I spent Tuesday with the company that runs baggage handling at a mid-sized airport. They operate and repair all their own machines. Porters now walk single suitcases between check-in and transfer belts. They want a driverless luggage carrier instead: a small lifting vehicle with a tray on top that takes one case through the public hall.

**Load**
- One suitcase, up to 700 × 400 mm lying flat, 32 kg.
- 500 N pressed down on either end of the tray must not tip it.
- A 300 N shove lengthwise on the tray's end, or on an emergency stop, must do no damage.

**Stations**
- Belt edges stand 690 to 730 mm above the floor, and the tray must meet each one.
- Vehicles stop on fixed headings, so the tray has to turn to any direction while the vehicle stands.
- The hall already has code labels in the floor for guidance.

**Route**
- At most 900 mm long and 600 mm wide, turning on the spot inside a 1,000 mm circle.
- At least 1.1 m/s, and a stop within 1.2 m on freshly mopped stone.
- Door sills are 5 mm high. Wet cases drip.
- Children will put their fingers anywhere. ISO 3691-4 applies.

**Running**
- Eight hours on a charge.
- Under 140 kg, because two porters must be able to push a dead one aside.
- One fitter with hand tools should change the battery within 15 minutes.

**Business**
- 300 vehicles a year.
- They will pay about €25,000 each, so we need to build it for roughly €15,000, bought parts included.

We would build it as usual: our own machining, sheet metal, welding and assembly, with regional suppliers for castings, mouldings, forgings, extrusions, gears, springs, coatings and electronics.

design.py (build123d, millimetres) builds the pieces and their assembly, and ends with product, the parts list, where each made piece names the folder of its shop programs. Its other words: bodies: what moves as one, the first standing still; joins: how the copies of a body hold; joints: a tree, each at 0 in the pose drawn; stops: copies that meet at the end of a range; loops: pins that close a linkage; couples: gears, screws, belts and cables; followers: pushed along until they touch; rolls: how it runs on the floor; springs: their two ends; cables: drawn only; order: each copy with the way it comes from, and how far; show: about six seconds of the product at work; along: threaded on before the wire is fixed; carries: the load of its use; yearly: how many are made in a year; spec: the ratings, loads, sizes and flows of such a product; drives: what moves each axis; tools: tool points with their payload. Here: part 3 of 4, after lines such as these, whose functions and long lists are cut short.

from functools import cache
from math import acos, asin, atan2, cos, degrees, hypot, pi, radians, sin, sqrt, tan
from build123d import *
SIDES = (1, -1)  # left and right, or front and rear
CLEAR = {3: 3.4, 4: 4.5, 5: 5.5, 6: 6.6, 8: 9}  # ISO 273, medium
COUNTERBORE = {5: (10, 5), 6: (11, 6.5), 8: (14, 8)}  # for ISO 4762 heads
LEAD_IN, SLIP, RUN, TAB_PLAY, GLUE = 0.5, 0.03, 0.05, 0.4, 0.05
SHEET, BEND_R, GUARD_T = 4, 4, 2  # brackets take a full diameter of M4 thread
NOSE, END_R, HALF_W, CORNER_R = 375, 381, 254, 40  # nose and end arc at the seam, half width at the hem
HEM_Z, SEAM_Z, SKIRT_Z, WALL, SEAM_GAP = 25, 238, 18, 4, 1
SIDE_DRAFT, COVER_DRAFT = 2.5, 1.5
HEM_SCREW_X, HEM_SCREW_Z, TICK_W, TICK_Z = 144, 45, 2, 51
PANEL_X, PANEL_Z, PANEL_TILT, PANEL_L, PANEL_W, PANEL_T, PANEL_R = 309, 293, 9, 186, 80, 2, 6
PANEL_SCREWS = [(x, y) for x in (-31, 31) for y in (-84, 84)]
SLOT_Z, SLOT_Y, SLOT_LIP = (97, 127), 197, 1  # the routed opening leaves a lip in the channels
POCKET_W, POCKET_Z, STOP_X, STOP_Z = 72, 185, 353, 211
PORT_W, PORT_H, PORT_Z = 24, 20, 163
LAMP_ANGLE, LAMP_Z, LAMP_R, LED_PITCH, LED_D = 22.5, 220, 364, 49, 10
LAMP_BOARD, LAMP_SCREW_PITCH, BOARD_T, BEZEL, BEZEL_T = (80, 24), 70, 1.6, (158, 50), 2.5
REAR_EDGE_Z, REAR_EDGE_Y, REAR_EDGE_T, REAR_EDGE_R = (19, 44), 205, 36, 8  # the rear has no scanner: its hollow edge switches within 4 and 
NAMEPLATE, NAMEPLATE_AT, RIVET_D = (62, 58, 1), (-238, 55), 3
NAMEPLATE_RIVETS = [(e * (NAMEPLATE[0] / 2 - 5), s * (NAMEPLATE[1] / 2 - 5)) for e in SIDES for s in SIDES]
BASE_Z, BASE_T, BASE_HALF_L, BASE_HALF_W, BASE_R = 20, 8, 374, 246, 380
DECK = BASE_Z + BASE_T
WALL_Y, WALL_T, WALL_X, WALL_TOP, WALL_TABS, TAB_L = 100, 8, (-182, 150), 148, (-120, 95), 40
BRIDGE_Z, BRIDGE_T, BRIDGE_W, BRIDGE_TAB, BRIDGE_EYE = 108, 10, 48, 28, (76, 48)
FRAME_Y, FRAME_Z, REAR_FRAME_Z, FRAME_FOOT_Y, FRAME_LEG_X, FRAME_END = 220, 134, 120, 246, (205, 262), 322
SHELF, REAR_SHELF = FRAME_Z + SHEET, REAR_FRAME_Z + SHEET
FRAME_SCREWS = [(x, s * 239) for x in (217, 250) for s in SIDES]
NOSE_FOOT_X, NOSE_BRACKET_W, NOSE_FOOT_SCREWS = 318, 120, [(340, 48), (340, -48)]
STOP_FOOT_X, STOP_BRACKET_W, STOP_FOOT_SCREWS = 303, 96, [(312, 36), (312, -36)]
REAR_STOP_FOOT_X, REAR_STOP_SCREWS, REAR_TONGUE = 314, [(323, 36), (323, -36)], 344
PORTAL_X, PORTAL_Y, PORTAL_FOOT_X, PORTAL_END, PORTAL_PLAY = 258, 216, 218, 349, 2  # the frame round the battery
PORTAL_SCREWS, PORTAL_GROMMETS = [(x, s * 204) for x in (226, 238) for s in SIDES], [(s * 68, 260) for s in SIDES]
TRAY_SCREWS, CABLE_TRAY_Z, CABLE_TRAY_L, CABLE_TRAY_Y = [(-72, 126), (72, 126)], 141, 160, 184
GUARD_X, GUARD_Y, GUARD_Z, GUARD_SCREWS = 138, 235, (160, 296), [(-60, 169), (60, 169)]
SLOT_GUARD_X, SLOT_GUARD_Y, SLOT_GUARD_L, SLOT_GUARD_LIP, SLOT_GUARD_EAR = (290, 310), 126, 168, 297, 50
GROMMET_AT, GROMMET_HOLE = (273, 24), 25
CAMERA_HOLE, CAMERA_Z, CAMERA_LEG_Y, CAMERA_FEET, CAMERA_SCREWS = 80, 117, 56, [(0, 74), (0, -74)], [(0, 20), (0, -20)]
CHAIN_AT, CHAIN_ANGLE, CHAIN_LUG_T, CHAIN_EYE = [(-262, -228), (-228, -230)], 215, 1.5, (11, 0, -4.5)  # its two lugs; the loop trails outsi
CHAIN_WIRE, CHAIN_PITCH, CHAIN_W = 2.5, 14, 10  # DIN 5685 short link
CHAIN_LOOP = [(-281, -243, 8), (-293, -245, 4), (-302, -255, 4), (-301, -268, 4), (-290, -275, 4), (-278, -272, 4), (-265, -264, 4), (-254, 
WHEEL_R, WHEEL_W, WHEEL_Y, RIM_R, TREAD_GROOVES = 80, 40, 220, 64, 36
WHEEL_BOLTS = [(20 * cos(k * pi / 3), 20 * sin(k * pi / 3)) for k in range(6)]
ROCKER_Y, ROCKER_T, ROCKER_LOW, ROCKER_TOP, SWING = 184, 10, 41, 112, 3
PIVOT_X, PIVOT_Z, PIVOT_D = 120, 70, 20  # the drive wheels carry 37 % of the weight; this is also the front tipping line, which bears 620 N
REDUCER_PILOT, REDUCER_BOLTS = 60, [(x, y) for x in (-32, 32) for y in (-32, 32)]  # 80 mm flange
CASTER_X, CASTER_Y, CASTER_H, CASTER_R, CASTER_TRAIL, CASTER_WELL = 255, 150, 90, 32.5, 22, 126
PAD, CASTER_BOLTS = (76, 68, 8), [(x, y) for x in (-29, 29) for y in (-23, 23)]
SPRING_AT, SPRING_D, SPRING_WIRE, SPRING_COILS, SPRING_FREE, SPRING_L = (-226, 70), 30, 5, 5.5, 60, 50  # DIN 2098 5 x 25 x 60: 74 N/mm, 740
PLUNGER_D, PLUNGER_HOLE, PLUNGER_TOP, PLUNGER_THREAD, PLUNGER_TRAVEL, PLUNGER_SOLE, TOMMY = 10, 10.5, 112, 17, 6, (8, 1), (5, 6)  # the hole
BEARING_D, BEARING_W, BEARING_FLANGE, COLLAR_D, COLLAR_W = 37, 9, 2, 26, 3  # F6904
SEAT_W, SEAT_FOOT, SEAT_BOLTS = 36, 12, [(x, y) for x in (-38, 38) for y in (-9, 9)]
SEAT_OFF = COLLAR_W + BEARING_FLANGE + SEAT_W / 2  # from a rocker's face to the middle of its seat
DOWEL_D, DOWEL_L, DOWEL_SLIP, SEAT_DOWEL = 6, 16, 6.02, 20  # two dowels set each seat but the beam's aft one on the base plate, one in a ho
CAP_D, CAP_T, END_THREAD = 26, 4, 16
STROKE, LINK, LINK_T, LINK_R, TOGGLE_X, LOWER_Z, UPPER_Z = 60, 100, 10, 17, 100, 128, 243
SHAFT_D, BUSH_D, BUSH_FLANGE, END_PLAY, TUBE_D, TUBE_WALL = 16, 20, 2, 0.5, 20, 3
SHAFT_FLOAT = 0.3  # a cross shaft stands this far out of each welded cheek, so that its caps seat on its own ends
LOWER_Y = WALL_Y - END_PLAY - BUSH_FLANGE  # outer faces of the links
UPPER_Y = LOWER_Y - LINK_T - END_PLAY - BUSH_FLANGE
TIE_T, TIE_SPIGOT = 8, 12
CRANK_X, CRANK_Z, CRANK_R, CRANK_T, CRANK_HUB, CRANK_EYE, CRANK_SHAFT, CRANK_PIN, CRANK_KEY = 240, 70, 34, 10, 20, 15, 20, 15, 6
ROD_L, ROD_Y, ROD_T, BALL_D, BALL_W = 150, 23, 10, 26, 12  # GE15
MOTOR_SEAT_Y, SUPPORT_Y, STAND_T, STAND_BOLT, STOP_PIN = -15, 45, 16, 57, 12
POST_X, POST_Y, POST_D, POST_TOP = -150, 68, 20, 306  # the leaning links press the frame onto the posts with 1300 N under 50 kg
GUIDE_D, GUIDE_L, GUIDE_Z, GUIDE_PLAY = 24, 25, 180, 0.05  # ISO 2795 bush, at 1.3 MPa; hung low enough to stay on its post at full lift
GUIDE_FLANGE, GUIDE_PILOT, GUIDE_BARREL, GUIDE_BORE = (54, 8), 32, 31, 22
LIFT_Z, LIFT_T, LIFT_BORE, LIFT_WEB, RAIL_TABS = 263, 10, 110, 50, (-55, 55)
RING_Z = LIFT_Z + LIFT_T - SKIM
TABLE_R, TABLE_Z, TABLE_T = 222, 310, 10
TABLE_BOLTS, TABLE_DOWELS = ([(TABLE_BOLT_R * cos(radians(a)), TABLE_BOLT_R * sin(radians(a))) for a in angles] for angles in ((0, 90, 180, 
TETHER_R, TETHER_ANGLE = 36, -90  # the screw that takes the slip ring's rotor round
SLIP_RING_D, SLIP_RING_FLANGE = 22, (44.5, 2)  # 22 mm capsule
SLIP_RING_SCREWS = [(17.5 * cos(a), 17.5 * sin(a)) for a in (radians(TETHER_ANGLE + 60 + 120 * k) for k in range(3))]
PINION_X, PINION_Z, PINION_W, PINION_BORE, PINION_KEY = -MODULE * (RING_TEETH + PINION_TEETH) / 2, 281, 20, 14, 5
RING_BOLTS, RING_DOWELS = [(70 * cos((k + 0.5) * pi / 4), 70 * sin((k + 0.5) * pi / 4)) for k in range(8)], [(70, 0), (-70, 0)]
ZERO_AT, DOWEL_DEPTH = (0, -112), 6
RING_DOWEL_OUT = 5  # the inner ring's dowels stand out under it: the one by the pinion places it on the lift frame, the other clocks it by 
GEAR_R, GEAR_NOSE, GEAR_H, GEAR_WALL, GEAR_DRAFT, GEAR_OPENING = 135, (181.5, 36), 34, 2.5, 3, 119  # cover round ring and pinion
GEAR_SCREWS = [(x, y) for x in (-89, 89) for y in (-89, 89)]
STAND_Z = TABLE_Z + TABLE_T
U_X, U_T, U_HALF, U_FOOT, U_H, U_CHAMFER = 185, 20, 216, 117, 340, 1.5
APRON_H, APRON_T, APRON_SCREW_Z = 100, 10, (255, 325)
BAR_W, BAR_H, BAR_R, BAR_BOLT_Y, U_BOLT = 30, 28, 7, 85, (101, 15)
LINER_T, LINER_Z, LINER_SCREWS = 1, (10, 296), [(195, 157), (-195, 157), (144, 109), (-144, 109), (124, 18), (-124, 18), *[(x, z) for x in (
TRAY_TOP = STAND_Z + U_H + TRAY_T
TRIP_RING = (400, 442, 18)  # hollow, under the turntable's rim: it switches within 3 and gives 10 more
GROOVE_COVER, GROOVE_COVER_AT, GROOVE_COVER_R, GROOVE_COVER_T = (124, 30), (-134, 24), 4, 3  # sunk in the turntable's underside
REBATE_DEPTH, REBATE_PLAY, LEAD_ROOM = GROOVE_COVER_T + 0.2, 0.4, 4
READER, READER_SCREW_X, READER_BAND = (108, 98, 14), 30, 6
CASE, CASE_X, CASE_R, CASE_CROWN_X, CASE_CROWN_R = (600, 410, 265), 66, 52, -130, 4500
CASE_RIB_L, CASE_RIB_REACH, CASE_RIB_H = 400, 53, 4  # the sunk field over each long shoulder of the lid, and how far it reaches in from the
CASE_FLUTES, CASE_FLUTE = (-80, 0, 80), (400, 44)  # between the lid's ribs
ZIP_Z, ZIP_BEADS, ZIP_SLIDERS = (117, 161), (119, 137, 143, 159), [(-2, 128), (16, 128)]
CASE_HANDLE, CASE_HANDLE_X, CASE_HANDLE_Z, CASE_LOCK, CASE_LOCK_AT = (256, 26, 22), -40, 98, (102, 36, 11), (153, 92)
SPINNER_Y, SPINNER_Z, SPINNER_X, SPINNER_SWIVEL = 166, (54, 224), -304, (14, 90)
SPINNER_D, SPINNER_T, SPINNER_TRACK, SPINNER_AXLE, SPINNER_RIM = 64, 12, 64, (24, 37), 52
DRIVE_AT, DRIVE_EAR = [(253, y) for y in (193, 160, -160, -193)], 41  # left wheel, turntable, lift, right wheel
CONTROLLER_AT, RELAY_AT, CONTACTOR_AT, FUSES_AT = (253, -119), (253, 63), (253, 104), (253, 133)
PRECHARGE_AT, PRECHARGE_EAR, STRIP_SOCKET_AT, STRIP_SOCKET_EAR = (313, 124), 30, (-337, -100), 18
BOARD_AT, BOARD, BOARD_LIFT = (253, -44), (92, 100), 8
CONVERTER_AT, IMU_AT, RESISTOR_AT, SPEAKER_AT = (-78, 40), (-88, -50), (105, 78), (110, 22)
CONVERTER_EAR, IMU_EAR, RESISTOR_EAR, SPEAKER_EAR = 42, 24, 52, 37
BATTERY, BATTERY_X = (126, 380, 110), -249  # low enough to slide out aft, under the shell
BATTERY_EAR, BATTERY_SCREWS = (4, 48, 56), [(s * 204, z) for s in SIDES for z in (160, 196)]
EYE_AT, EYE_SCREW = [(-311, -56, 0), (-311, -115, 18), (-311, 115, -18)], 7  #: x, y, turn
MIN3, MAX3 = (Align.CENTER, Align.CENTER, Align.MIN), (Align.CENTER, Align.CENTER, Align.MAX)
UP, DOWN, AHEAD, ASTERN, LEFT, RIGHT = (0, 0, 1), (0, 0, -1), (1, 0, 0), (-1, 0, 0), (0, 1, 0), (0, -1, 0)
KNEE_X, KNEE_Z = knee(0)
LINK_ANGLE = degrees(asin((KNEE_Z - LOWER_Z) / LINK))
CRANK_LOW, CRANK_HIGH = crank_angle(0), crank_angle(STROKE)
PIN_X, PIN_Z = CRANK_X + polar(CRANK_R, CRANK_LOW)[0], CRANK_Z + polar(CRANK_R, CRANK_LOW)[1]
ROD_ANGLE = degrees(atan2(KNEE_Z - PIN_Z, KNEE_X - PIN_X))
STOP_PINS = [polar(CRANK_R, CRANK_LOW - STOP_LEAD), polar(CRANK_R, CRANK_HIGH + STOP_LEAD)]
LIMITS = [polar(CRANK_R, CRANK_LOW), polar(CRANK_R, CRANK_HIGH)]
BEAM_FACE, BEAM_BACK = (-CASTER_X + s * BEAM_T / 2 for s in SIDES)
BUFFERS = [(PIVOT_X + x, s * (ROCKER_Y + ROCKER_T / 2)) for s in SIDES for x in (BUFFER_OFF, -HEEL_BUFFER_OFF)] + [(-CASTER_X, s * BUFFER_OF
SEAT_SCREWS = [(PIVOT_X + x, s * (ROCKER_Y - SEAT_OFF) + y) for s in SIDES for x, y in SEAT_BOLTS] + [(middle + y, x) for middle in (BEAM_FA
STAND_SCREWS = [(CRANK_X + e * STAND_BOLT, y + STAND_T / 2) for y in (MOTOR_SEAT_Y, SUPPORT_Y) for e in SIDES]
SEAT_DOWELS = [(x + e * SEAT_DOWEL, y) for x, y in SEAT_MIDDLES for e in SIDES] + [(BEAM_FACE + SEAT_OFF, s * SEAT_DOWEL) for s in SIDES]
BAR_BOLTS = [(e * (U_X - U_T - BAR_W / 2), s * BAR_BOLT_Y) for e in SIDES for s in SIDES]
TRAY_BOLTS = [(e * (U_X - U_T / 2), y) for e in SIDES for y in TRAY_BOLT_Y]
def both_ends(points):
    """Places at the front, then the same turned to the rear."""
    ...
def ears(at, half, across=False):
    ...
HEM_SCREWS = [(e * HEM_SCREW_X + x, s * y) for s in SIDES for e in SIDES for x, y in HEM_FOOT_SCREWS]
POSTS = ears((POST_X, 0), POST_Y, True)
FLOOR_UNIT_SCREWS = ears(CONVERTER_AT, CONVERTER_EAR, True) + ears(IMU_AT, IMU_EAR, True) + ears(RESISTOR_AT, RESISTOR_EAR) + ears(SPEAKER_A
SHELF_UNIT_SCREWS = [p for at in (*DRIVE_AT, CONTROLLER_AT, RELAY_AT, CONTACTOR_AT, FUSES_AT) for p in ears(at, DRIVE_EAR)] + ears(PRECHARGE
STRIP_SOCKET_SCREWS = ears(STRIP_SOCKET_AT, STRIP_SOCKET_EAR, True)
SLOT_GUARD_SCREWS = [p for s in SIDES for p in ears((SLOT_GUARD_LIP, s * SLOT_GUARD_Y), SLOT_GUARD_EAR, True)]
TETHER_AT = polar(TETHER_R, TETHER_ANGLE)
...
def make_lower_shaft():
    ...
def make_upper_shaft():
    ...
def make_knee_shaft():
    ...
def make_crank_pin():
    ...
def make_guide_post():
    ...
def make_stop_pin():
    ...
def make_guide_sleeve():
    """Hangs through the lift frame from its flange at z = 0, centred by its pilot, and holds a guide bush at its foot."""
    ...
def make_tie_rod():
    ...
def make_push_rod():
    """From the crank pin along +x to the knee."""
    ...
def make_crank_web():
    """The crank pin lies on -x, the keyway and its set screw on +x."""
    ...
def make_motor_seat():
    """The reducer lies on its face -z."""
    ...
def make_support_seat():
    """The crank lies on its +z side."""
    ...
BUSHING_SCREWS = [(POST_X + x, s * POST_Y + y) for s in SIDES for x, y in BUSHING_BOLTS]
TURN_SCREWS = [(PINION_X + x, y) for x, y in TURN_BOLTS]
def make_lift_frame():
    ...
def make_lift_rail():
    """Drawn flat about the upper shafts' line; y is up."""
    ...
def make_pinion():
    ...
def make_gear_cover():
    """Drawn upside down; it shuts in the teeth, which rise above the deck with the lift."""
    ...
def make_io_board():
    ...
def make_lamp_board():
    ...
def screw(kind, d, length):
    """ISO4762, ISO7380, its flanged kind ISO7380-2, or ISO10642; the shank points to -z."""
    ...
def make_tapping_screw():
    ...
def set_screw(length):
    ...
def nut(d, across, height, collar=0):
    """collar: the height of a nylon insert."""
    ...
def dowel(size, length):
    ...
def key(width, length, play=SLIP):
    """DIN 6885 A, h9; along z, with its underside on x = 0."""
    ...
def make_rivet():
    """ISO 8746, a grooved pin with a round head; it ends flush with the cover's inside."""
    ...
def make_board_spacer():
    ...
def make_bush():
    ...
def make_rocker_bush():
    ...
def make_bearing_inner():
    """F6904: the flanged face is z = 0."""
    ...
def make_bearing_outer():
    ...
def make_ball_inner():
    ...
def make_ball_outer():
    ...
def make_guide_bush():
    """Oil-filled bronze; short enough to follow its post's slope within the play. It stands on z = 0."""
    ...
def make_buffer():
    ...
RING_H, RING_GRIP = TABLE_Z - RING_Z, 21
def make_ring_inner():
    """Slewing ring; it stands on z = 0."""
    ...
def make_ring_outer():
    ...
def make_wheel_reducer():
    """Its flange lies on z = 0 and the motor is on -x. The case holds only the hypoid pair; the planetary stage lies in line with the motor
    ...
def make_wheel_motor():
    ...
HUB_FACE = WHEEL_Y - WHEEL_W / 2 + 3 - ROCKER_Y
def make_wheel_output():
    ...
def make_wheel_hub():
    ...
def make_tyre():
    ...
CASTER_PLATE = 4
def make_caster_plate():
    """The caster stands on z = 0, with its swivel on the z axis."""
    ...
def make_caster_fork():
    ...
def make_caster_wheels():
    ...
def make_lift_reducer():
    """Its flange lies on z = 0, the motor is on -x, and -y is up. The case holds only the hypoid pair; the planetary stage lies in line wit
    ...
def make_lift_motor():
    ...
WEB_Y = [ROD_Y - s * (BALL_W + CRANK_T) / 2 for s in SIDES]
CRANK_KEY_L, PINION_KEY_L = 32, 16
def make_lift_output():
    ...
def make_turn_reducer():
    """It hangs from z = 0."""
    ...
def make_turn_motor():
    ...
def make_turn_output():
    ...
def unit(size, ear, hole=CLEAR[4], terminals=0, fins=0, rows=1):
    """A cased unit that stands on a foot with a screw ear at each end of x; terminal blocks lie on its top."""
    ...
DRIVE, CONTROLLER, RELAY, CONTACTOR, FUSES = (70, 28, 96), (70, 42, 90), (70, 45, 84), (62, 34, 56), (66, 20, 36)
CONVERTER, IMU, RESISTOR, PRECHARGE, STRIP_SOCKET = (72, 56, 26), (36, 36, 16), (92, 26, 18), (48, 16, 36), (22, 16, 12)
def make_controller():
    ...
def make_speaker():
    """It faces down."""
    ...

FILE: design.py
def make_battery():
    """It stands on z = 0; its ears lie on the battery frame, and its grip and sockets face aft."""
    (length, width, height), (thick, wide, high), ear_x = BATTERY, BATTERY_EAR, -PORTAL_X - BATTERY_X
    holes = [(y, z - REAR_SHELF) for y, z in BATTERY_SCREWS]
    with BuildPart() as pack:
        Box(length, width, height, align=MIN3)
        fillet(pack.edges().filter_by(Axis.Z), 12)
        with BuildSketch(Plane.YZ.offset(ear_x)):
            with Locations((0, sum(z for y, z in holes) / len(holes))):
                RectangleRounded(width + wide, high, 4)
        extrude(amount=-thick)
        drill(Plane.YZ.offset(ear_x), holes, CLEAR[4], thick)
        with BuildSketch(Plane.YZ.offset(-length / 2)):  # recessed grip
            with Locations((0, height / 2 + 8)):
                RectangleRounded(96, 24, 8)
        extrude(amount=20, mode=Mode.SUBTRACT)
        for side in SIDES:  # sockets: power and wake-up on the left, charging and data on the right
            block((-length / 2 - 20, -length / 2), (side * 54, side * 86), (26, 56))
    return pack.part


def make_grommet():
    """Its groove takes a sheet that lies on z = 0."""
    bore, groove, rim = GROMMET_HOLE / 2 - 3, GROMMET_HOLE / 2, GROMMET_HOLE / 2 + 3
    return turned((bore, -3), (groove - 0.5, -3), (groove + 1, -0.8), (groove + 1, 0), (groove, 0), (groove, SHEET), (rim, SHEET), (rim, SHEET + 2, 1), (bore, SHEET + 2))


SLIP_RING_DROP, ROTOR_D, ROTOR_HEAD = 26, 8, (24, 16)


def make_slip_ring_stator():
    """Its flange stands on z = 0, and its leads leave downward."""
    with BuildPart() as stator:
        barrel(SLIP_RING_FLANGE[0], (0, SLIP_RING_FLANGE[1]))
        barrel(SLIP_RING_D, (-SLIP_RING_DROP, 0))
        barrel(ROTOR_D + 0.1, (-20, SLIP_RING_FLANGE[1]), mode=Mode.SUBTRACT)
        barrel(ROTOR_D + 4.1, (-15.05, -4.95), mode=Mode.SUBTRACT)
        drill(level(SLIP_RING_FLANGE[1]), SLIP_RING_SCREWS, CLEAR[4], SLIP_RING_FLANGE[1])
    return stator.part


def make_slip_ring_rotor():
    """Its head has the sockets of the reader and the trip ring; a springy tether along +x takes it round with the turntable."""
    with BuildPart() as rotor:
        barrel(ROTOR_D, (-19, RING_H - ROTOR_HEAD[1]))
        barrel(ROTOR_D + 4, (-15, -5))
        barrel(ROTOR_HEAD[0], (RING_H - ROTOR_HEAD[1], RING_H - 2))
        block((0, TETHER_R), (-4, 4), (RING_H - 5, RING_H - 4))
        barrel(9, (RING_H - 5, RING_H), (TETHER_R, 0))
        drill(level(RING_H), [(TETHER_R, 0)], 3, 5)
    return rotor.part


def make_camera():
    """It hangs from z = 0 and looks down through its ring light."""
    with BuildPart() as camera:
        with BuildSketch():
            RectangleRounded(58, 58, 5)
        extrude(amount=-36)
        barrel(56, (-44, -36))
        barrel(34, (-44, -38), mode=Mode.SUBTRACT)
        barrel(18, (-48, -38))
        drill(level(0), CAMERA_SCREWS, 4, 8)
    return camera.part


def nose_unit(height):
    """A case with a foot that shares the nose bracket's screws."""
    with BuildPart(mode=Mode.PRIVATE) as case:
        with BuildSketch():
            RectangleRounded(26, 2 * NOSE_FOOT_SCREWS[0][1] + 14, 3)
        extrude(amount=3)
        with BuildSketch():
            RectangleRounded(54, 60, 6)
        extrude(amount=height)
        drill(level(3), ears((0, 0), NOSE_FOOT_SCREWS[0][1], True), CLEAR[5], 3)
    return case.part


SCANNER, SCANNER_X, SCANNER_Z = (72, 80, 84), -6, 17  # its case, over its foot


def make_scanner():
    """Its head looks out through the slot."""
    window, top = SLOT_Z[0] - DECK - SHEET, SCANNER_Z + SCANNER[2]
    foot, head = nose_unit(SCANNER_Z), turned((0, window), (35, window), (30, top, 3), (0, top))
    with BuildPart() as scanner:
        add(foot)
        with BuildSketch(level(SCANNER_Z)):
            with Locations((SCANNER_X, 0)):
                RectangleRounded(*SCANNER[:2], 10)
        extrude(amount=window - SCANNER_Z)
        with Locations((SCANNER_X, 0, 0)):
            add(head)
    return scanner.part


CHARGING_PADS = [Pos(27, s * 13, SLOT_Z[0] + 8 - DECK - SHEET) for s in SIDES]


def make_charging_pad():
    with BuildPart() as pad:
        block((0, 4), (-9, 9), (-6, 6))
        barrel(5, (-8, 0), plane=Plane.YZ)
        barrel(9, (-10, -8), plane=Plane.YZ)
    return pad.part


def make_charging_block():
    case, pad = nose_unit(SLOT_Z[0] + 15 - DECK - SHEET), make_charging_pad()
    with BuildPart() as charger:
        add(case)
        add([place * pad for place in CHARGING_PADS], mode=Mode.SUBTRACT)
    return charger.part


def make_photo_eye():
    """It hangs from z = 0 and looks along -x."""
    with BuildPart() as sensor:
        block((-14, 8), (-12, 12), (-20, 0))
        for y in (-5, 5):
            barrel(7, (-15, -14), (y, -14), Plane.YZ)
        drill(level(0), ears((0, 0), EYE_SCREW, True), 3, 7)
    return sensor.part


def make_proximity_switch():
    """M8 x 1; it senses toward -z from z = 0."""
    return turned((0, 0), (4, 0), (4, 27), (2.5, 30), (0, 30))


def panel_part(*front):
    """A part for a 22 mm panel hole: its front from the panel's face z = 0 inward to the axis."""
    return turned((0, -30), (9, -30), (9, -14), (11, -14), (11, 0), *front)


def make_ring_button():
    return panel_part((14, 0), (14, 1.5), (12, 3), (8, 3), (8, 2.2), (7, 2.2), (7, 3), (0, 3))


def make_stop_button():
    return panel_part((14, 0), (14, 3), (9, 3), (9, 7), (15, 7), (15, 11), (11, 14), (0, 15))


def make_release_switch():
    """A key switch."""
    stem = panel_part((14, 0), (14, 1.5), (12, 4), (0, 4))
    with BuildPart() as switch:
        add(stem)
        block((-4, 4), (-1, 1), (-6, 4), Mode.SUBTRACT)
    return switch.part


def make_main_switch():
    stem = panel_part((12, 0), (12, 3), (0, 3))
    with BuildPart() as switch:
        add(stem)
        with BuildSketch():
            RectangleRounded(36, 36, 6)
        extrude(amount=3)
        with BuildSketch(level(3)):
            RectangleRounded(29, 29, 2)
        extrude(amount=10)
    return switch.part


def make_service_socket():
    stem = panel_part((12, 0), (12, 2), (0, 2))
    with BuildPart() as jack:
        add(stem)
        block((-13, 13), (-12, 12), (0, 16))
        block((-6, 6), (-4.5, 4.5), (3, 16), Mode.SUBTRACT)
    return jack.part


def make_led():
    return turned((0, 0), (LED_D / 2 + 0.5, 0), (LED_D / 2 + 0.5, 2), (LED_D / 2, 2), (LED_D / 2, 15, LED_D / 2 - 0.5), (0, 15))


REAR_END = nose_x(REAR_EDGE_Z[0]) + REAR_EDGE_T


def make_safety_edge():
    (low, high), cover = REAR_EDGE_Z, hull(-GLUE, COVER_DRAFT, SKIRT_Z, SEAM_Z)
    arc, nose = [outline((0, low), (x, low, REAR_EDGE_R), (x, high, REAR_EDGE_R), (0, high)) for x in (REAR_END + END_R - NOSE, REAR_END)]
    with BuildPart() as edge:
        with BuildSketch(Plane.YZ):
            add(arc)
        revolve(axis=Axis.Z)
        with BuildSketch(Plane.XZ):
            add(nose)
        extrude(amount=REAR_EDGE_Y, both=True, mode=Mode.INTERSECT)
        add(cover, mode=Mode.SUBTRACT)
    return edge.part


def make_trip_ring():
    """It hangs from z = 0, and stops the lift before the turntable's rim can pinch anything against the deck; its nose lies outboard, at the deck's edge."""
    inner, outer, thick = TRIP_RING
    return turned((inner / 2, 0), (inner / 2, -5), (outer / 2 - 12, -thick, 4), (outer / 2, -thick, 4), (outer / 2, 0))


def make_reader():
    """The lit box on the apron."""
    with BuildPart() as reader:
        Box(*READER, align=MIN3)
        chamfer(reader.edges().group_by(Axis.Z)[-1], 1.5)
        seam = READER[1] / 2 - READER_BAND
        for side in SIDES:  # the seams above and below its lit face, and the two screws of the upper band
            block((-READER[0], READER[0]), (side * (seam - 1), side * seam), (READER[2] - 1, READER[2]), Mode.SUBTRACT)
            barrel(3.5, (READER[2], READER[2] + 1), (side * (READER[0] / 2 - 5), seam + 2.2))
        drill(level(0, -1), ears((0, 0), READER_SCREW_X), 4, 8)
    return reader.part


def make_chain_lug():
    """It hangs under z = 0, with its eye toward +x."""
    with BuildPart() as lug:
        with BuildSketch():
            SlotCenterPoint((1.5, 0), (3, 0), 11)
        extrude(amount=-CHAIN_LUG_T)
        drill(level(0), [(0, 0)], CLEAR[5], CHAIN_LUG_T)
        block((5.5, 7.5), (-2.5, 2.5), (-7.5, 0))
        with Locations(CHAIN_EYE):
            Torus((CHAIN_W - CHAIN_WIRE) / 2, CHAIN_WIRE / 2, rotation=(45, 0, 0))
    return lug.part


CHAIN_LUGS = [Pos(x, y, BASE_Z) * Rot(0, 0, CHAIN_ANGLE) for x, y in CHAIN_AT]


def make_earthing_chain():
    """Its loose links run from eye to eye, round the loop on the floor; each is rolled a quarter turn against the last."""
    eyes = [(lug * Pos(CHAIN_EYE) * Pos(CHAIN_W / 2 - CHAIN_WIRE, 0)).position for lug in CHAIN_LUGS]
    joints, path = [eyes[0], *map(Vector, CHAIN_LOOP), eyes[1]], SlotOverall(CHAIN_PITCH + CHAIN_WIRE, CHAIN_W - CHAIN_WIRE).wire()
    places = [Plane((a + b) / 2, x_dir=b - a, z_dir=(b - a).cross(Vector(UP))).location * Rot(45 * (-1) ** k, 0, 0) for k, (a, b) in enumerate(zip(joints, joints[1:]))]
    with BuildPart() as link:
        with BuildSketch(Plane(path @ 0, z_dir=path % 0)):
            Circle(CHAIN_WIRE / 2)
        sweep(path=path)
    with BuildPart() as chain, Locations(*places):
        add(link.part)
    return chain.part


# ---------------------------------------------------------------- the load

def case_top(x, out=0):
    """The height of the suitcase's crowned lid."""
    return CASE[2] - CASE_CROWN_R + sqrt((CASE_CROWN_R + out) ** 2 - (x - CASE_CROWN_X) ** 2)


@cache
def case_body(out=0):
    """The suitcase with its faces moved out."""
    end = CASE[0] / 2 + out
    with BuildPart(mode=Mode.PRIVATE) as body:
        with BuildSketch(Plane.XZ):
            with BuildLine():
                lid = ThreePointArc(*[(x, case_top(x, out)) for x in (end, 0, -end)])
                Polyline(lid @ 1, (-end, -out), (end, -out), lid @ 0)
            make_face()
        extrude(amount=CASE[1] / 2 + out, both=True)
        fillet(body.edges(), CASE_R + out)
    return body.part


def case_trim(out, plane, shape, depth, base=0):
    """A layer on the suitcase, between base and out, within an outline that is seen along a plane's normal."""
    outer, inner = case_body(out), case_body(base)
    with BuildPart(mode=Mode.PRIVATE) as layer:
        with BuildSketch(plane):
            add(shape)
        extrude(amount=depth, both=True)
        add(outer, mode=Mode.INTERSECT)
        add(inner, mode=Mode.SUBTRACT)
    return layer.part


CASE_END = Plane.YZ.offset(CASE[0] / 2)


def make_suitcase():
    shoulders = [Plane((0, s * CASE[1] / 2, CASE[2]), x_dir=AHEAD, z_dir=(0, s, 1)) for s in SIDES]
    field, flutes = Rectangle(CASE_RIB_L, 3 * CASE_RIB_REACH), [Pos(0, y) * RectangleRounded(*CASE_FLUTE, 8) for y in CASE_FLUTES]
    body, sunk = case_body(), [case_trim(1, plane, field, CASE_RIB_REACH, -CASE_RIB_H) for plane in shoulders] + [case_trim(1, level(CASE[2]), flutes, 30, -CASE_RIB_H)]
    with BuildPart() as case:
        add(body)
        add(sunk, mode=Mode.SUBTRACT)
    return case.part


def make_suitcase_zip():
    """Two zips between four pipings."""
    with BuildPart() as band:
        for z in ZIP_BEADS:
            with BuildSketch(level(z)):
                RectangleRounded(CASE[0] + 10, CASE[1] + 10, CASE_R + 5)
            extrude(amount=2.5, both=True)
        fillet(band.edges().filter_by(Plane.XY), 2)
        with BuildSketch(level(ZIP_Z[0])):
            RectangleRounded(CASE[0] + 4, CASE[1] + 4, CASE_R + 2)
        extrude(amount=ZIP_Z[1] - ZIP_Z[0])
        with BuildSketch():
            RectangleRounded(*CASE[:2], CASE_R)
        extrude(amount=CASE[2], mode=Mode.SUBTRACT)
    return band.part


def make_suitcase_slider():
    """A zip's slider with the ring that a padlock takes."""
    with BuildPart() as slider:
        with BuildSketch():
            RectangleRounded(14, 10, 3)
        extrude(amount=4)
        with Locations((0, 0, 7)):
            Torus(4.5, 1.2, rotation=(0, 90, 0))
    return slider.part


def make_suitcase_corner():
    """A guard with a raised rim and four rivet heads."""
    face = Plane((CASE[0] / 2 - 22, 22 - CASE[1] / 2, case_top(CASE[0] / 2) - 19), x_dir=(1, 1, 0), z_dir=(1, -1, 0.6))
    shape, heads = SlotOverall(104, 56), [Pos(x, y) * Circle(3) for x in (-34, 34) for y in (-15, 15)]
    layers = [case_trim(2, face, shape, 45), case_trim(3, face, shape - SlotOverall(98, 50), 45), case_trim(4, face, heads, 45)]
    with BuildPart() as guard:
        add(layers)
    return guard.part


def make_suitcase_far_corner():
    return mirror(make_suitcase_corner(), Plane.XZ)


def make_suitcase_trolley():
    """The trolley's housing, with a well for its grip."""
    shape, well = outline(*mirrored((118, 4), (118, 56, 20), (84, 78, 20))), outline(*mirrored((94, 0), (94, 54, 18)))
    layers = [case_trim(1, CASE_END, shape, 50), case_trim(3, CASE_END, shape - well, 50)]
    with BuildPart() as housing:
        add(layers)
    return housing.part


def grip_outline(inset):
    return outline(*mirrored((88 - inset, 12), (88 - inset, 48 - inset, 16 - inset)))


def make_suitcase_grip():
    """The trolley's handle, pushed home."""
    return case_trim(7, CASE_END, grip_outline(0) - grip_outline(8), 50, 1)


def make_suitcase_button():
    """The handle's rubber pad, with its release button."""
    layers = [case_trim(4, CASE_END, grip_outline(8), 50, 1), case_trim(7, CASE_END, Pos(0, 30) * RectangleRounded(52, 16, 3), 50, 1)]
    with BuildPart() as pad:
        add(layers)
    return pad.part


def make_suitcase_handle():
    """An arched strap between two end caps, on z = 0."""
    length, width, rise = CASE_HANDLE
    with BuildPart() as handle:
        with BuildSketch(Plane.XZ):
            Polygon((length / 2, 0), (length / 2, 7), (length / 2 - 56, 15), (length / 2 - 56, 0), align=None)
            mirror(about=Plane.YZ)
        extrude(amount=width / 2, both=True)
        fillet([e for e in handle.edges() if e.center().Z > 1], 3)
        with BuildSketch(Plane.XZ):
            SlotArc(Edge.make_three_point_arc((50 - length / 2, 8), (0, rise - 3.5), (length / 2 - 50, 8)), 7)
        extrude(amount=width / 2 - 3.5, both=True)
    return handle.part


def make_suitcase_lock():
    """Three dials, a key cylinder, and two slots for the zip's pulls."""
    with BuildPart() as lock:
        with BuildSketch():
            RectangleRounded(*CASE_LOCK[:2], 16)
        extrude(amount=CASE_LOCK[2])
        fillet(lock.edges().group_by(Axis.Z)[-1], 4)
        for x in (0, 9, 18):
            barrel(14, (x - 3, x + 3), (0, 7.5), Plane.YZ)
        barrel(12, (0, CASE_LOCK[2] + 1.5), (36, 0))
        for x in (-34, -20):
            block((x - 2, x + 2), (-8, 8), (5, CASE_LOCK[2]), Mode.SUBTRACT)
    return lock.part


def spinner_housing(z):
    """A cap over the near corner at a height, with the boss that a spinner swivels on."""
    body, cap = case_body(), case_body(3)
    with BuildPart() as housing:
        barrel(72, (SPINNER_X, 28 - CASE[0] / 2), (-SPINNER_Y, z), Plane.YZ)
        add(cap, mode=Mode.INTERSECT)
        with Locations(Plane.YZ.offset(SPINNER_X)), Locations((-SPINNER_Y, z)):
            Cone(22, 27, 40, align=MIN3)
        add(body, mode=Mode.SUBTRACT)
    return housing.part


def make_suitcase_housing():
    return spinner_housing(SPINNER_Z[0])


def make_suitcase_far_housing():
    return mirror(make_suitcase_housing(), Plane.XZ)


def make_suitcase_lid_housing():
    return spinner_housing(SPINNER_Z[1])


def make_suitcase_far_lid_housing():
    return mirror(make_suitcase_lid_housing(), Plane.XZ)


def make_suitcase_fork():
    """A spinner's leg, which stands on z = 0 and trails along +x."""
    trail, height = SPINNER_AXLE
    with BuildPart() as fork:
        for x, z, along, wide in ((0, 0, 21, 21), (2, 10, 21, 17), (trail / 2, height - 14, 20, 11), (trail, height, 14, 9)):
            with BuildSketch(level(z)), Locations((x, 0)):
                Ellipse(along, wide - 0.5)
        loft()
        barrel(30, (-9, 9), SPINNER_AXLE, Plane.XZ)
        barrel(12, (-9, 9), SPINNER_AXLE, Plane.XZ, Mode.SUBTRACT)
    return fork.part


def make_suitcase_axle():
    """With a collar between the leg and each wheel."""
    with BuildPart() as axle:
        Cylinder(6, SPINNER_TRACK - 2 * SPINNER_T)
        for side in SIDES:
            barrel(22, (side * 11, side * (SPINNER_TRACK / 2 - SPINNER_T)))
    return axle.part


def make_suitcase_wheel():
    """One tyre of a twin wheel."""
    with BuildPart() as tyre:
        Cylinder(SPINNER_D / 2, SPINNER_T, align=MIN3)
        fillet(tyre.edges().filter_by(GeomType.CIRCLE), 3)
        barrel(SPINNER_RIM, (0, SPINNER_T), mode=Mode.SUBTRACT)
    return tyre.part


def make_suitcase_hub():
    """A rim on five twin spokes."""
    with BuildPart() as hub:
        Cylinder(SPINNER_RIM / 2, SPINNER_T, align=MIN3)
        with BuildSketch(level(SPINNER_T)):
            Circle(SPINNER_RIM / 2 - 3)
            Circle(7, mode=Mode.SUBTRACT)
            with PolarLocations(SPINNER_RIM / 4, 5), Locations((0, 2.5), (0, -2.5)):
                Rectangle(SPINNER_RIM / 2, 2.5, mode=Mode.SUBTRACT)
        extrude(amount=-SPINNER_T, mode=Mode.SUBTRACT)
    return hub.part


# ---------------------------------------------------------------- places

def at(origin, z=UP, x=None):
    """A place by its origin and the way its z axis points."""
    return Plane(origin, x_dir=x or (LEFT if abs(z[0]) > 0.9 else AHEAD), z_dir=z).location


def on(points, z, way=UP):
    return [at((x, y, z), way) for x, y in points]


def over(places, points, z=0, flip=False):
    """Points on a level of each of the places."""
    return [place * Pos(x, y, z) * Rot(180 * flip, 0, 0) for place in places for x, y in points]


def across(x, y, z, side, angle=0):
    """On an axis across the robot, with z outward on that side and x raised by an angle."""
    return at((x, side * y, z), (0, side, 0), (cos(radians(angle)), 0, sin(radians(angle))))


CENTRE = [(0, 0)]
ENDS = [Rot(0, 0, 0), Rot(0, 0, 180)]
PIVOTS = [at((PIVOT_X, ROCKER_Y, PIVOT_Z), LEFT, ASTERN), at((PIVOT_X, -ROCKER_Y, PIVOT_Z), RIGHT), at((BEAM_FACE, 0, PIVOT_Z), ASTERN, RIGHT), at((BEAM_BACK, 0, PIVOT_Z), AHEAD, LEFT)]
PIN_END = Pos(0, 0, -COLLAR_W - PIVOT_JOURNAL) * Rot(180, 0, 0)
ROCKER_BUSHES, PIVOT_BEARINGS = ([p * face for p in pivots for face in (Pos(0, 0, -COLLAR_W), PIN_END)] for pivots in (PIVOTS[:2], PIVOTS[2:]))
BEARINGS = PIVOT_BEARINGS + [across(CRANK_X, SUPPORT_Y + STAND_T + BEARING_FLANGE, CRANK_Z, 1)]
WHEEL_DRIVES = [across(0, ROCKER_Y, WHEEL_R, s) for s in SIDES]
WHEELS = [across(0, WHEEL_Y, WHEEL_R, s) for s in SIDES]
CASTER_AT = [(e * CASTER_X, s * CASTER_Y) for e in SIDES for s in SIDES]
CASTERS = on(CASTER_AT, 0)
LIFT_DRIVE, CRANK = across(CRANK_X, MOTOR_SEAT_Y, CRANK_Z, 1), across(CRANK_X, MOTOR_SEAT_Y, CRANK_Z, 1, CRANK_LOW + 180)
CRANK_PIN_AT = across(PIN_X, ROD_Y, PIN_Z, 1)
SUPPORT = at((CRANK_X, SUPPORT_Y + STAND_T / 2, CRANK_Z), RIGHT)
KNEES = [KNEE_X, KNEE_X - 2 * TOGGLE_X]
YOKES = [((e * TOGGLE_X + x) / 2, y, (z + KNEE_Z) / 2, angle) for y, z, angle in ((LOWER_Y, LOWER_Z, LINK_ANGLE), (UPPER_Y, UPPER_Z, -LINK_ANGLE)) for e, x in zip(SIDES, KNEES)]
LINKS = [across(x, y, z, s, angle) for x, y, z, angle in YOKES for s in SIDES]
TURN_DRIVE, PINION = at((PINION_X, 0, LIFT_Z)), at((PINION_X, 0, PINION_Z), UP, ASTERN)
CAPS = [
    *[p * face for p in PIVOTS[:2] for face in (Pos(0, 0, ROCKER_T), PIN_END * Pos(0, 0, SHAFT_FLOAT))], *[p * PIN_END for p in PIVOTS[2:]],  # 1 to 6
    *[across(e * TOGGLE_X, WALL_Y + WALL_T + SHAFT_FLOAT, LOWER_Z, s) for e in SIDES for s in SIDES],  # 7 to 10
    *[across(x, WALL_Y + TIE_T, KNEE_Z, s) for x in KNEES for s in SIDES],  # 11 to 14
    *[across(e * TOGGLE_X, LOWER_Y + SHAFT_FLOAT, UPPER_Z, s) for e in SIDES for s in SIDES],  # 15 to 18
    *[CRANK_PIN_AT * Rot(90 - 90 * s, 0, 0) * Pos(0, 0, BALL_W / 2 + CRANK_T) for s in SIDES],  # 19, 20
    PINION * Pos(0, 0, PINION_W),  # 21
]
# The lift's two switches see the crank pin's cap over the last 20 degrees each way; the drive slows there and counts the rest.
SWITCHES = [*[across(CRANK_X + x, SUPPORT_Y - 0.5, CRANK_Z + z, 1) for x, z in LIMITS], at((*ZERO_AT, RING_Z + 4.5), DOWN)]
PANELS = [panel_plane(e).location for e in SIDES]
BUTTONS = over(PANELS[:1], PANEL_BUTTONS, PANEL_T) + over(PANELS[1:], CENTRE, PANEL_T)
NOSE_PARTS = [end * at((STOP_X, 0, z), AHEAD) for z in (STOP_Z, PORT_Z) for end in ENDS]
LAMPS = [end * lamp_plane(s).location for end in ENDS for s in SIDES]
NOSE_UNIT = Pos(NOSE_FOOT_SCREWS[0][0], 0, DECK + SHEET)
U_FRAMES = [end * at((U_X - U_T, 0, STAND_Z), AHEAD) for end in ENDS]
LINERS = [end * at((U_X - U_T, 0, STAND_Z), ASTERN, RIGHT) for end in ENDS]
APRONS = [end * at((0, APRON_T - U_HALF, STAND_Z + U_H - APRON_H / 2), RIGHT) for end in ENDS]
LOAD = Pos(CASE_X, 0, TRAY_TOP)
SPINNERS = [LOAD * at((SPINNER_X, s * SPINNER_Y, z), ASTERN, (0, s * cos(radians(swivel)), -sin(radians(swivel)))) for s in SIDES for z, swivel in zip(SPINNER_Z, SPINNER_SWIVEL)]
SPINNER_AXLES = [place * at((SPINNER_AXLE[0], 0, SPINNER_AXLE[1]), LEFT) for place in SPINNERS]
SPINNER_WHEELS = [place * Rot(90 - 90 * s, 0, 0) * Pos(0, 0, SPINNER_TRACK / 2 - SPINNER_T) for place in SPINNER_AXLES for s in SIDES]

# name: (standard, diameter, length); screws in metal threads are set with medium threadlocker
# It would crack ABS and PC: screws through these have a dry nylon patch instead, and are tightened to 0.3 N m over its drag.
SCREWS = {
    "Cap screw": ("ISO10642", 6, 16), "Seat screw": ("ISO4762", 6, 20), "Caster screw": ("ISO4762", 6, 20), "Reducer screw": ("ISO4762", 6, 20),
    "Wheel screw": ("ISO4762", 6, 20), "Stand screw": ("ISO4762", 8, 20), "Bushing screw": ("ISO4762", 5, 16), "Turn motor screw": ("ISO4762", 5, 16),
    "Ring screw": ("ISO4762", 8, 30), "Table screw": ("ISO10642", 6, 20), "Bar screw": ("ISO4762", 8, 30), "Apron screw": ("ISO4762", 6, 16),
    "Tray screw": ("ISO10642", 6, 30), "Liner screw": ("ISO7380", 3, 6), "Reader screw": ("ISO4762", 4, 16), "Bracket screw": ("ISO4762", 5, 10),
    "Nose foot screw": ("ISO4762", 5, 12), "Shelf screw": ("ISO4762", 4, 6), "Skin screw": ("ISO7380-2", 4, 8), "Panel screw": ("ISO7380", 3, 12),
    "Unit screw": ("ISO4762", 4, 8), "Board screw": ("ISO7380", 3, 6), "Eye screw": ("ISO10642", 3, 10), "Chain screw": ("ISO7380", 5, 8),
    "Guard screw": ("ISO7380", 4, 6), "Gear cover screw": ("ISO7380", 4, 8), "Tether screw": ("ISO10642", 3, 16),
    "Battery screw": ("ISO4762", 4, 8), "Groove screw": ("ISO10642", 3, 8),
}

if __name__ == "__main__":
    screws = {name: screw(*size) for name, size in SCREWS.items()}
    every = lambda piece, places: [place * piece for place in places]
    assembly = Compound(children=[
        Pos(0, 0, BASE_Z) * make_base_plate(),  # Base plate-1
        *every(make_chassis_wall(), [at((0, s * (WALL_Y + WALL_T / 2) + WALL_T / 2, 0), RIGHT) for s in SIDES]),  # Chassis wall
        Pos(POST_X, 0, BRIDGE_Z) * make_guide_bridge(),  # Guide bridge-1
        *every(make_buffer(), on(BUFFERS, DECK)),  # Buffer
        *every(dowel(DOWEL_D, DOWEL_L), on(SEAT_DOWELS, BASE_Z)),  # Seat dowel
        *every(make_rocker_seat(), over(PIVOTS[:2], CENTRE, -SEAT_OFF)),  # Rocker seat
        *every(make_rocker_bush(), over(ROCKER_BUSHES, CENTRE, -BUSH_FLANGE)),  # Rocker bush
        *every(make_pivot_seat(), over(PIVOTS[2:], CENTRE, -SEAT_OFF)),  # Pivot seat
        *every(make_pivot_pin(), over(PIVOTS[:2], CENTRE, -COLLAR_W - PIVOT_PIN[0][1])),  # Pivot pin
        PIVOTS[2] * Pos(0, 0, -COLLAR_W - BEAM_PIN[0][1]) * make_beam_pin(),  # Beam pin-1
        *every(make_pivot_sleeve(), over(PIVOTS[2:], CENTRE, -SEAT_OFF - SLEEVE[2] / 2)),  # Pivot sleeve
        *every(make_bearing_inner(), BEARINGS),  # Bearing inner
        *every(make_bearing_outer(), BEARINGS),  # Bearing outer
        *every(screws["Seat screw"], on(SEAT_SCREWS, DECK + SEAT_FOOT)),  # Seat screw
        *every(make_end_cap(), CAPS),  # End cap
        *every(screws["Cap screw"], over(CAPS, CENTRE, CAP_T)),  # Cap screw
        *every(make_rocker(), [at((PIVOT_X, s * (ROCKER_Y + ROCKER_T / 2), PIVOT_Z), RIGHT) for s in SIDES]),  # Rocker
        at((-CASTER_X, 0, PIVOT_Z), AHEAD) * make_caster_beam(),  # Caster beam-1
        *every(make_caster_pad(), on(CASTER_AT[:2], CASTER_H)),  # Caster pad
        *every(make_beam_pad(), [at((-CASTER_X, s * CASTER_Y, CASTER_H + PAD[2] / 2), (0, 0, s)) for s in SIDES]),  # Beam pad
        *every(make_plunger(), on(SPRINGS, DECK)),  # Plunger
        *every(make_beam_spring(), on(SPRINGS, CASTER_H - SPRING_L)),  # Beam spring
        *every(nut(PLUNGER_D, 16, 8.4, 3), on(SPRINGS, CASTER_H + PAD[2])),  # Plunger nut
        *every(make_caster_plate(), CASTERS),  # Caster plate
        *every(make_caster_fork(), CASTERS),  # Caster fork
        *every(make_caster_wheels(), [c * at((-CASTER_TRAIL, 0, CASTER_R), LEFT) for c in CASTERS]),  # Caster wheels
        *every(screws["Caster screw"], over(CASTERS, CASTER_BOLTS, CASTER_H + PAD[2])),  # Caster screw
        *every(nut(6, 10, 5.2, 1.8), over(CASTERS, CASTER_BOLTS, CASTER_H - CASTER_PLATE, True)),  # Caster nut
        *every(make_wheel_reducer(), WHEEL_DRIVES),  # Wheel reducer
        *every(make_wheel_motor(), WHEEL_DRIVES),  # Wheel motor
        *every(make_wheel_output(), WHEEL_DRIVES),  # Wheel output

        *every(screws["Reducer screw"], over(WHEEL_DRIVES, REDUCER_BOLTS, -10, True) + over([LIFT_DRIVE], REDUCER_BOLTS, STAND_T - COUNTERBORE[6][1])),  # Reducer screw
        *every(make_wheel_hub(), WHEELS),  # Wheel hub
        *every(make_tyre(), WHEELS),  # Tyre
        *every(screws["Wheel screw"], over(WHEEL_DRIVES, WHEEL_BOLTS, HUB_FACE + 10)),  # Wheel screw
        at((CRANK_X, MOTOR_SEAT_Y + STAND_T / 2, CRANK_Z), LEFT, ASTERN) * make_motor_seat(),  # Motor seat-1
        SUPPORT * make_support_seat(),  # Support seat-1
        *every(screws["Stand screw"], on(STAND_SCREWS, DECK + SEAT_FOOT)),  # Stand screw
        *every(make_stop_pin(), over([SUPPORT], STOP_PINS, -STAND_T / 2)),  # Stop pin
        LIFT_DRIVE * make_lift_reducer(),  # Lift reducer-1
        LIFT_DRIVE * make_lift_motor(),  # Lift motor-1
        CRANK * make_lift_output(),  # Lift output-1
        CRANK * Pos(CRANK_SHAFT / 2 - 3.5, 0, ROD_Y - MOTOR_SEAT_Y) * key(CRANK_KEY, CRANK_KEY_L),  # Crank key-1
        *every(make_crank_web(), [CRANK * Pos(0, 0, y - MOTOR_SEAT_Y) for y in WEB_Y]),  # Crank web
        *every(set_screw(6), [CRANK * at((CRANK_SHAFT / 2 + 8.5, 0, y - MOTOR_SEAT_Y), AHEAD) for y in WEB_Y]),  # Set screw
        CRANK_PIN_AT * Pos(0, 0, -CRANK_PIN_STEPS[0][1] / 2) * make_crank_pin(),  # Crank pin-1
        CRANK_PIN_AT * make_ball_inner(),  # Ball inner-1
        CRANK_PIN_AT * make_ball_outer(),  # Ball outer-1
        across(PIN_X, ROD_Y, PIN_Z, 1, ROD_ANGLE) * make_push_rod(),  # Push rod-1
        *every(make_link(), LINKS),  # Link
        *every(make_lower_tube(), [across(x, 0, z, 1) for x, y, z, angle in YOKES[:2]]),  # Lower tube
        *every(make_upper_tube(), [across(x, 0, z, 1) for x, y, z, angle in YOKES[2:]]),  # Upper tube
        *every(make_bush(), over(LINKS, ears((0, 0), LINK / 2)) + [across(KNEE_X, ROD_Y + ROD_T / 2, KNEE_Z, 1)]),  # Bush
        *every(make_lower_shaft(), [across(e * TOGGLE_X, -LOWER_SHAFT[0][1] / 2, LOWER_Z, 1) for e in SIDES]),  # Lower shaft
        *every(make_knee_shaft(), [across(x, -WALL_Y - KNEE_SHAFT[0][1], KNEE_Z, 1) for x in KNEES]),  # Knee shaft
        *every(make_upper_shaft(), [across(e * TOGGLE_X, -UPPER_SHAFT[0][1] / 2, UPPER_Z, 1) for e in SIDES]),  # Upper shaft
        *every(make_tie_rod(), [across(KNEE_X - TOGGLE_X, WALL_Y + TIE_T, KNEE_Z, s) * Rot(180, 0, 0) for s in SIDES]),  # Tie rod
        *every(make_guide_post(), on(POSTS, DECK - GUIDE_POST[0][1])),  # Guide post
        *every(set_screw(12), [at((x + GUIDE_POST[1][0] / 2 + 12, y, BRIDGE_Z + BRIDGE_T / 2), AHEAD) for x, y in POSTS]),  # Post screw
        Pos(0, 0, LIFT_Z) * make_lift_frame(),  # Lift frame-1
        *every(make_lift_rail(), [at((0, s * LOWER_Y, UPPER_Z), (0, s, 0), (-s, 0, 0)) for s in SIDES]),  # Lift rail
        *every(make_guide_sleeve(), on(POSTS, RING_Z)),  # Guide sleeve
        *every(make_guide_bush(), on(POSTS, GUIDE_Z)),  # Guide bush
        *every(screws["Bushing screw"], on(BUSHING_SCREWS, RING_Z + GUIDE_FLANGE[1])),  # Bushing screw
        *every(make_proximity_switch(), SWITCHES),  # Proximity switch
        *every(nut(8, 13, 4), over(SWITCHES[:2], CENTRE, STAND_T + 0.5) + over(SWITCHES[2:], CENTRE, RING_Z - LIFT_Z + 4.5)),  # Switch nut
        TURN_DRIVE * make_turn_reducer(),  # Turn reducer-1
        TURN_DRIVE * Rot(0, -90, 0) * make_turn_motor(),  # Turn motor-1
        TURN_DRIVE * Rot(0, 0, 180) * make_turn_output(),  # Turn output-1
        *every(screws["Turn motor screw"], on(TURN_SCREWS, LIFT_Z + LIFT_T - COUNTERBORE[5][1])),  # Turn motor screw
        PINION * Pos(PINION_BORE / 2 - 3, 0, PINION_W / 2) * key(PINION_KEY, PINION_KEY_L),  # Pinion key-1
        PINION * make_pinion(),  # Pinion-1
        at((0, 0, LIFT_Z + LIFT_T), DOWN) * make_gear_cover(),  # Gear cover-1
        *every(screws["Gear cover screw"], on(GEAR_SCREWS, LIFT_Z + LIFT_T + GEAR_WALL)),  # Gear cover screw
        *every(dowel(DOWEL_D, DOWEL_L), on(RING_DOWELS, RING_Z - RING_DOWEL_OUT)),  # Ring dowel
        Pos(0, 0, RING_Z) * make_ring_inner(),  # Ring inner-1
        Pos(0, 0, RING_Z) * make_ring_outer(),  # Ring outer-1
        *every(screws["Ring screw"], on(RING_BOLTS, RING_Z + RING_GRIP)),  # Ring screw
        Pos(0, 0, TABLE_Z) * make_turntable(),  # Turntable-1
        *every(screws["Table screw"], on(TABLE_BOLTS, STAND_Z)),  # Table screw
        *every(dowel(DOWEL_D, DOWEL_L), on(TABLE_DOWELS, TABLE_Z + DOWEL_DEPTH - DOWEL_L)),  # Table dowel
        Pos(0, 0, RING_Z) * make_slip_ring_stator(),  # Slip ring stator-1
        Pos(0, 0, RING_Z) * Rot(0, 0, TETHER_ANGLE) * make_slip_ring_rotor(),  # Slip ring rotor-1
        Pos(*TETHER_AT, STAND_Z) * screws["Tether screw"],  # Tether screw-1
        Pos(0, 0, TABLE_Z) * make_trip_ring(),  # Trip ring-1
        Pos(*GROOVE_COVER_AT, TABLE_Z + REBATE_DEPTH - GROOVE_COVER_T) * make_groove_cover(),  # Groove cover-1
        *every(screws["Groove screw"], on(GROOVE_SCREWS, TABLE_Z + REBATE_DEPTH - GROOVE_COVER_T, DOWN)),  # Groove screw
        *every(make_u_frame(), U_FRAMES),  # U frame
        *every(make_frame_liner(), LINERS),  # Frame liner
        *every(screws["Liner screw"], over(LINERS, LINER_SCREWS, LINER_T)),  # Liner screw
        *every(make_foot_bar(), [end * at((U_X - U_T, 0, STAND_Z), UP, LEFT) for end in ENDS]),  # Foot bar
        *every(screws["Bar screw"], over(U_FRAMES, ears((0, U_BOLT[1]), U_BOLT[0]), U_T - COUNTERBORE[8][1]) + on(BAR_BOLTS, STAND_Z + BAR_H - COUNTERBORE[8][1])),  # Bar screw
        *every(make_apron(), APRONS),  # Apron
        *every(screws["Apron screw"], over(APRONS, APRON_SCREWS, APRON_T - COUNTERBORE[6][1])),  # Apron screw
        APRONS[0] * Pos(0, 0, APRON_T) * make_reader(),  # Card reader-1
        *every(screws["Reader screw"], over(APRONS[:1], ears((0, 0), READER_SCREW_X), 0, True)),  # Reader screw
        Pos(0, 0, STAND_Z + U_H) * make_tray(),  # Tray-1
        *every(screws["Tray screw"], on(TRAY_BOLTS, TRAY_TOP)),  # Tray screw
        Pos(0, 0, DECK) * make_front_frame(),  # Front frame-1
        ENDS[1] * Pos(0, 0, DECK) * make_rear_frame(),  # Rear frame-1
        Pos(0, 0, DECK) * make_camera_bracket(),  # Camera bracket-1
        *every(make_hem_bracket(), [at((e * HEM_SCREW_X, 0, DECK), UP, (s, 0, 0)) for s in SIDES for e in SIDES]),  # Hem bracket
        *every(make_corner_bracket(), [end * place for end in ENDS for place in CORNER_BRACKETS]),  # Corner bracket
        *every(make_nose_bracket(), over(ENDS, CENTRE, DECK)),  # Nose bracket
        Pos(0, 0, SHELF) * make_stop_bracket(),  # Stop bracket-1
        ENDS[1] * Pos(0, 0, REAR_SHELF) * make_rear_stop_bracket(),  # Rear stop bracket-1
        ENDS[1] * Pos(0, 0, REAR_SHELF) * make_battery_frame(),  # Battery frame-1
        *every(make_cable_tray(), [end * Pos(0, WALL_Y + WALL_T, CABLE_TRAY_Z) for end in ENDS]),  # Cable tray
        *every(make_window_guard(), ENDS),  # Window guard
        *every(make_slot_guard(), on(ears((0, 0), SLOT_GUARD_Y, True), FRAME_Z)),  # Slot guard
        *every(screws["Guard screw"], [across(x, CABLE_TRAY_Y + GUARD_T, z, s) for s in SIDES for x, z in GUARD_SCREWS] + on(SLOT_GUARD_SCREWS, FRAME_Z - GUARD_T, DOWN)),  # Guard screw
        *every(make_grommet(), [Pos(*GROMMET_AT, FRAME_Z), *[at((SHEET - PORTAL_X, y, z), ASTERN) for y, z in PORTAL_GROMMETS]]),  # Grommet
        *every(screws["Bracket screw"], on(both_ends(FRAME_SCREWS) + CAMERA_FEET + HEM_SCREWS, DECK + SHEET)),  # Bracket screw
        *every(screws["Nose foot screw"], on(both_ends(NOSE_FOOT_SCREWS), DECK + SHEET + 3)),  # Nose foot screw
        *every(screws["Unit screw"], [
            *on(FLOOR_UNIT_SCREWS, DECK + 2), *on(STOP_FOOT_SCREWS, SHELF + SHEET), *over(ENDS[1:], REAR_STOP_SCREWS, REAR_SHELF + SHEET), *on(CAMERA_SCREWS, CAMERA_Z + SHEET),
            *[across(x, WALL_Y + WALL_T + SHEET, z, s) for s in SIDES for x, z in TRAY_SCREWS], *over(ENDS[1:], PORTAL_SCREWS, REAR_SHELF + SHEET),
            *on(STRIP_SOCKET_SCREWS, DECK + 2), *on(SLIP_RING_SCREWS, RING_Z + SLIP_RING_FLANGE[1]), *on(CORNER_FOOT_SCREWS, DECK + SHEET)]),  # Unit screw
        Pos(0, 0, CAMERA_Z) * make_camera(),  # Code camera-1
        at((*CONVERTER_AT, DECK), UP, LEFT) * unit(CONVERTER, CONVERTER_EAR, terminals=3, fins=7),  # Converter-1
        at((*IMU_AT, DECK), UP, LEFT) * unit(IMU, IMU_EAR),  # Inertial unit-1
        Pos(*RESISTOR_AT, DECK) * unit(RESISTOR, RESISTOR_EAR),  # Braking resistor-1
        Pos(*SPEAKER_AT, DECK) * make_speaker(),  # Speaker-1
        *every(unit(DRIVE, DRIVE_EAR, terminals=3, fins=8), on(DRIVE_AT, SHELF)),  # Servo drive
        Pos(*CONTROLLER_AT, SHELF) * make_controller(),  # Controller-1
        Pos(*RELAY_AT, SHELF) * unit(RELAY, DRIVE_EAR, terminals=3, rows=2),  # Safety relay-1
        Pos(*CONTACTOR_AT, SHELF) * unit(CONTACTOR, DRIVE_EAR, terminals=2),  # Contactor-1
        Pos(*FUSES_AT, SHELF) * unit(FUSES, DRIVE_EAR, terminals=3),  # Fuse block-1
        at((*PRECHARGE_AT, SHELF), UP, LEFT) * unit(PRECHARGE, PRECHARGE_EAR, terminals=2),  # Precharge unit-1
        at((*STRIP_SOCKET_AT, DECK), UP, LEFT) * unit(STRIP_SOCKET, STRIP_SOCKET_EAR, terminals=1),  # Strip socket-1
        *every(make_board_spacer(), on(BOARD_POSTS, SHELF)),  # Board spacer
        Pos(*BOARD_AT, SHELF + BOARD_LIFT) * make_io_board(),  # IO board-1
        *every(screws["Board screw"], on(BOARD_POSTS, SHELF + BOARD_LIFT + BOARD_T)),  # Board screw
        Pos(BATTERY_X, 0, REAR_SHELF) * make_battery(),  # Battery-1
        *every(screws["Battery screw"], [at((-PORTAL_X - BATTERY_EAR[0], y, z), ASTERN) for y, z in BATTERY_SCREWS]),  # Battery screw
        *every(screws["Shelf screw"], on(SHELF_UNIT_SCREWS, SHELF + 2)),  # Shelf screw
        NOSE_UNIT * make_scanner(),  # Laser scanner-1
        ENDS[1] * NOSE_UNIT * make_charging_block(),  # Charging block-1
        *every(make_charging_pad(), [ENDS[1] * NOSE_UNIT * place for place in CHARGING_PADS]),  # Charging pad
        *every(make_photo_eye(), [Pos(x, y, REAR_FRAME_Z) * Rot(0, 0, turn) for x, y, turn in EYE_AT]),  # Photo eye
        *every(screws["Eye screw"], on(EYE_SCREWS, REAR_SHELF)),  # Eye screw
        *every(make_stop_button(), NOSE_PARTS[:2]),  # Stop button
        *every(make_service_socket(), NOSE_PARTS[2:]),  # Service socket
        BUTTONS[0] * make_ring_button(),  # Reset button-1
        BUTTONS[1] * make_ring_button(),  # Start button-1
        BUTTONS[2] * make_main_switch(),  # Main switch-1
        BUTTONS[3] * make_release_switch(),  # Release switch-1
        *every(nut(22, 27, 4), over(NOSE_PARTS, CENTRE, -SHEET, True) + over(BUTTONS, CENTRE, -PANEL_T, True)),  # Panel nut
        *every(make_chain_lug(), CHAIN_LUGS),  # Chain lug
        Pos(0, 0, 0) * make_earthing_chain(),  # Earthing chain-1
        *every(screws["Chain screw"], on(CHAIN_AT, BASE_Z - CHAIN_LUG_T, DOWN)),  # Chain screw
        ENDS[0] * make_end_cover(),  # End cover-1
        ENDS[1] * make_rear_cover(),  # Rear cover-1
        *every(make_lamp_bezel(), LAMPS),  # Lamp bezel
        *every(make_lamp_board(), over(LAMPS, CENTRE, -BOARD_T)),  # Lamp board
        *every(make_led(), over(LAMPS, ears((0, 0), LED_PITCH / 2))),  # Green LED
        *every(make_tapping_screw(), over(LAMPS, ears((0, 0), LAMP_SCREW_PITCH / 2), -BOARD_T, True)),  # Lamp screw
        ENDS[1] * make_safety_edge(),  # Safety edge-1
        ENDS[1] * NAMEPLATE_PLANE.location * make_nameplate(),  # Nameplate-1
        *every(make_rivet(), over([ENDS[1] * NAMEPLATE_PLANE.location], NAMEPLATE_RIVETS, NAMEPLATE[2])),  # Rivet
        Pos(0, 0, 0) * make_shell(),  # Shell-1
        *every(screws["Skin screw"], [side_plane(s, e * HEM_SCREW_X, HEM_SCREW_Z).location for s in SIDES for e in SIDES] + [p for end in ENDS for plane, places in COVER_SCREWS for p in over([end * plane.location], places)]),  # Skin screw
        PANELS[0] * make_button_panel(),  # Button panel-1
        PANELS[1] * make_rear_panel(),  # Rear panel-1
        *every(screws["Panel screw"], over(PANELS, PANEL_SCREWS, PANEL_T)),  # Panel screw
        LOAD * make_suitcase(),  # Suitcase-1
        LOAD * make_suitcase_zip(),  # Suitcase zip-1
        LOAD * make_suitcase_corner(),  # Suitcase corner-1
        LOAD * make_suitcase_far_corner(),  # Suitcase far corner-1
        LOAD * make_suitcase_trolley(),  # Suitcase trolley-1
        LOAD * make_suitcase_grip(),  # Suitcase grip-1
        LOAD * make_suitcase_button(),  # Suitcase button-1
        *every(make_suitcase_slider(), [LOAD * at((CASE[0] / 2 + 2, y, z), AHEAD) for y, z in ZIP_SLIDERS]),  # Suitcase slider
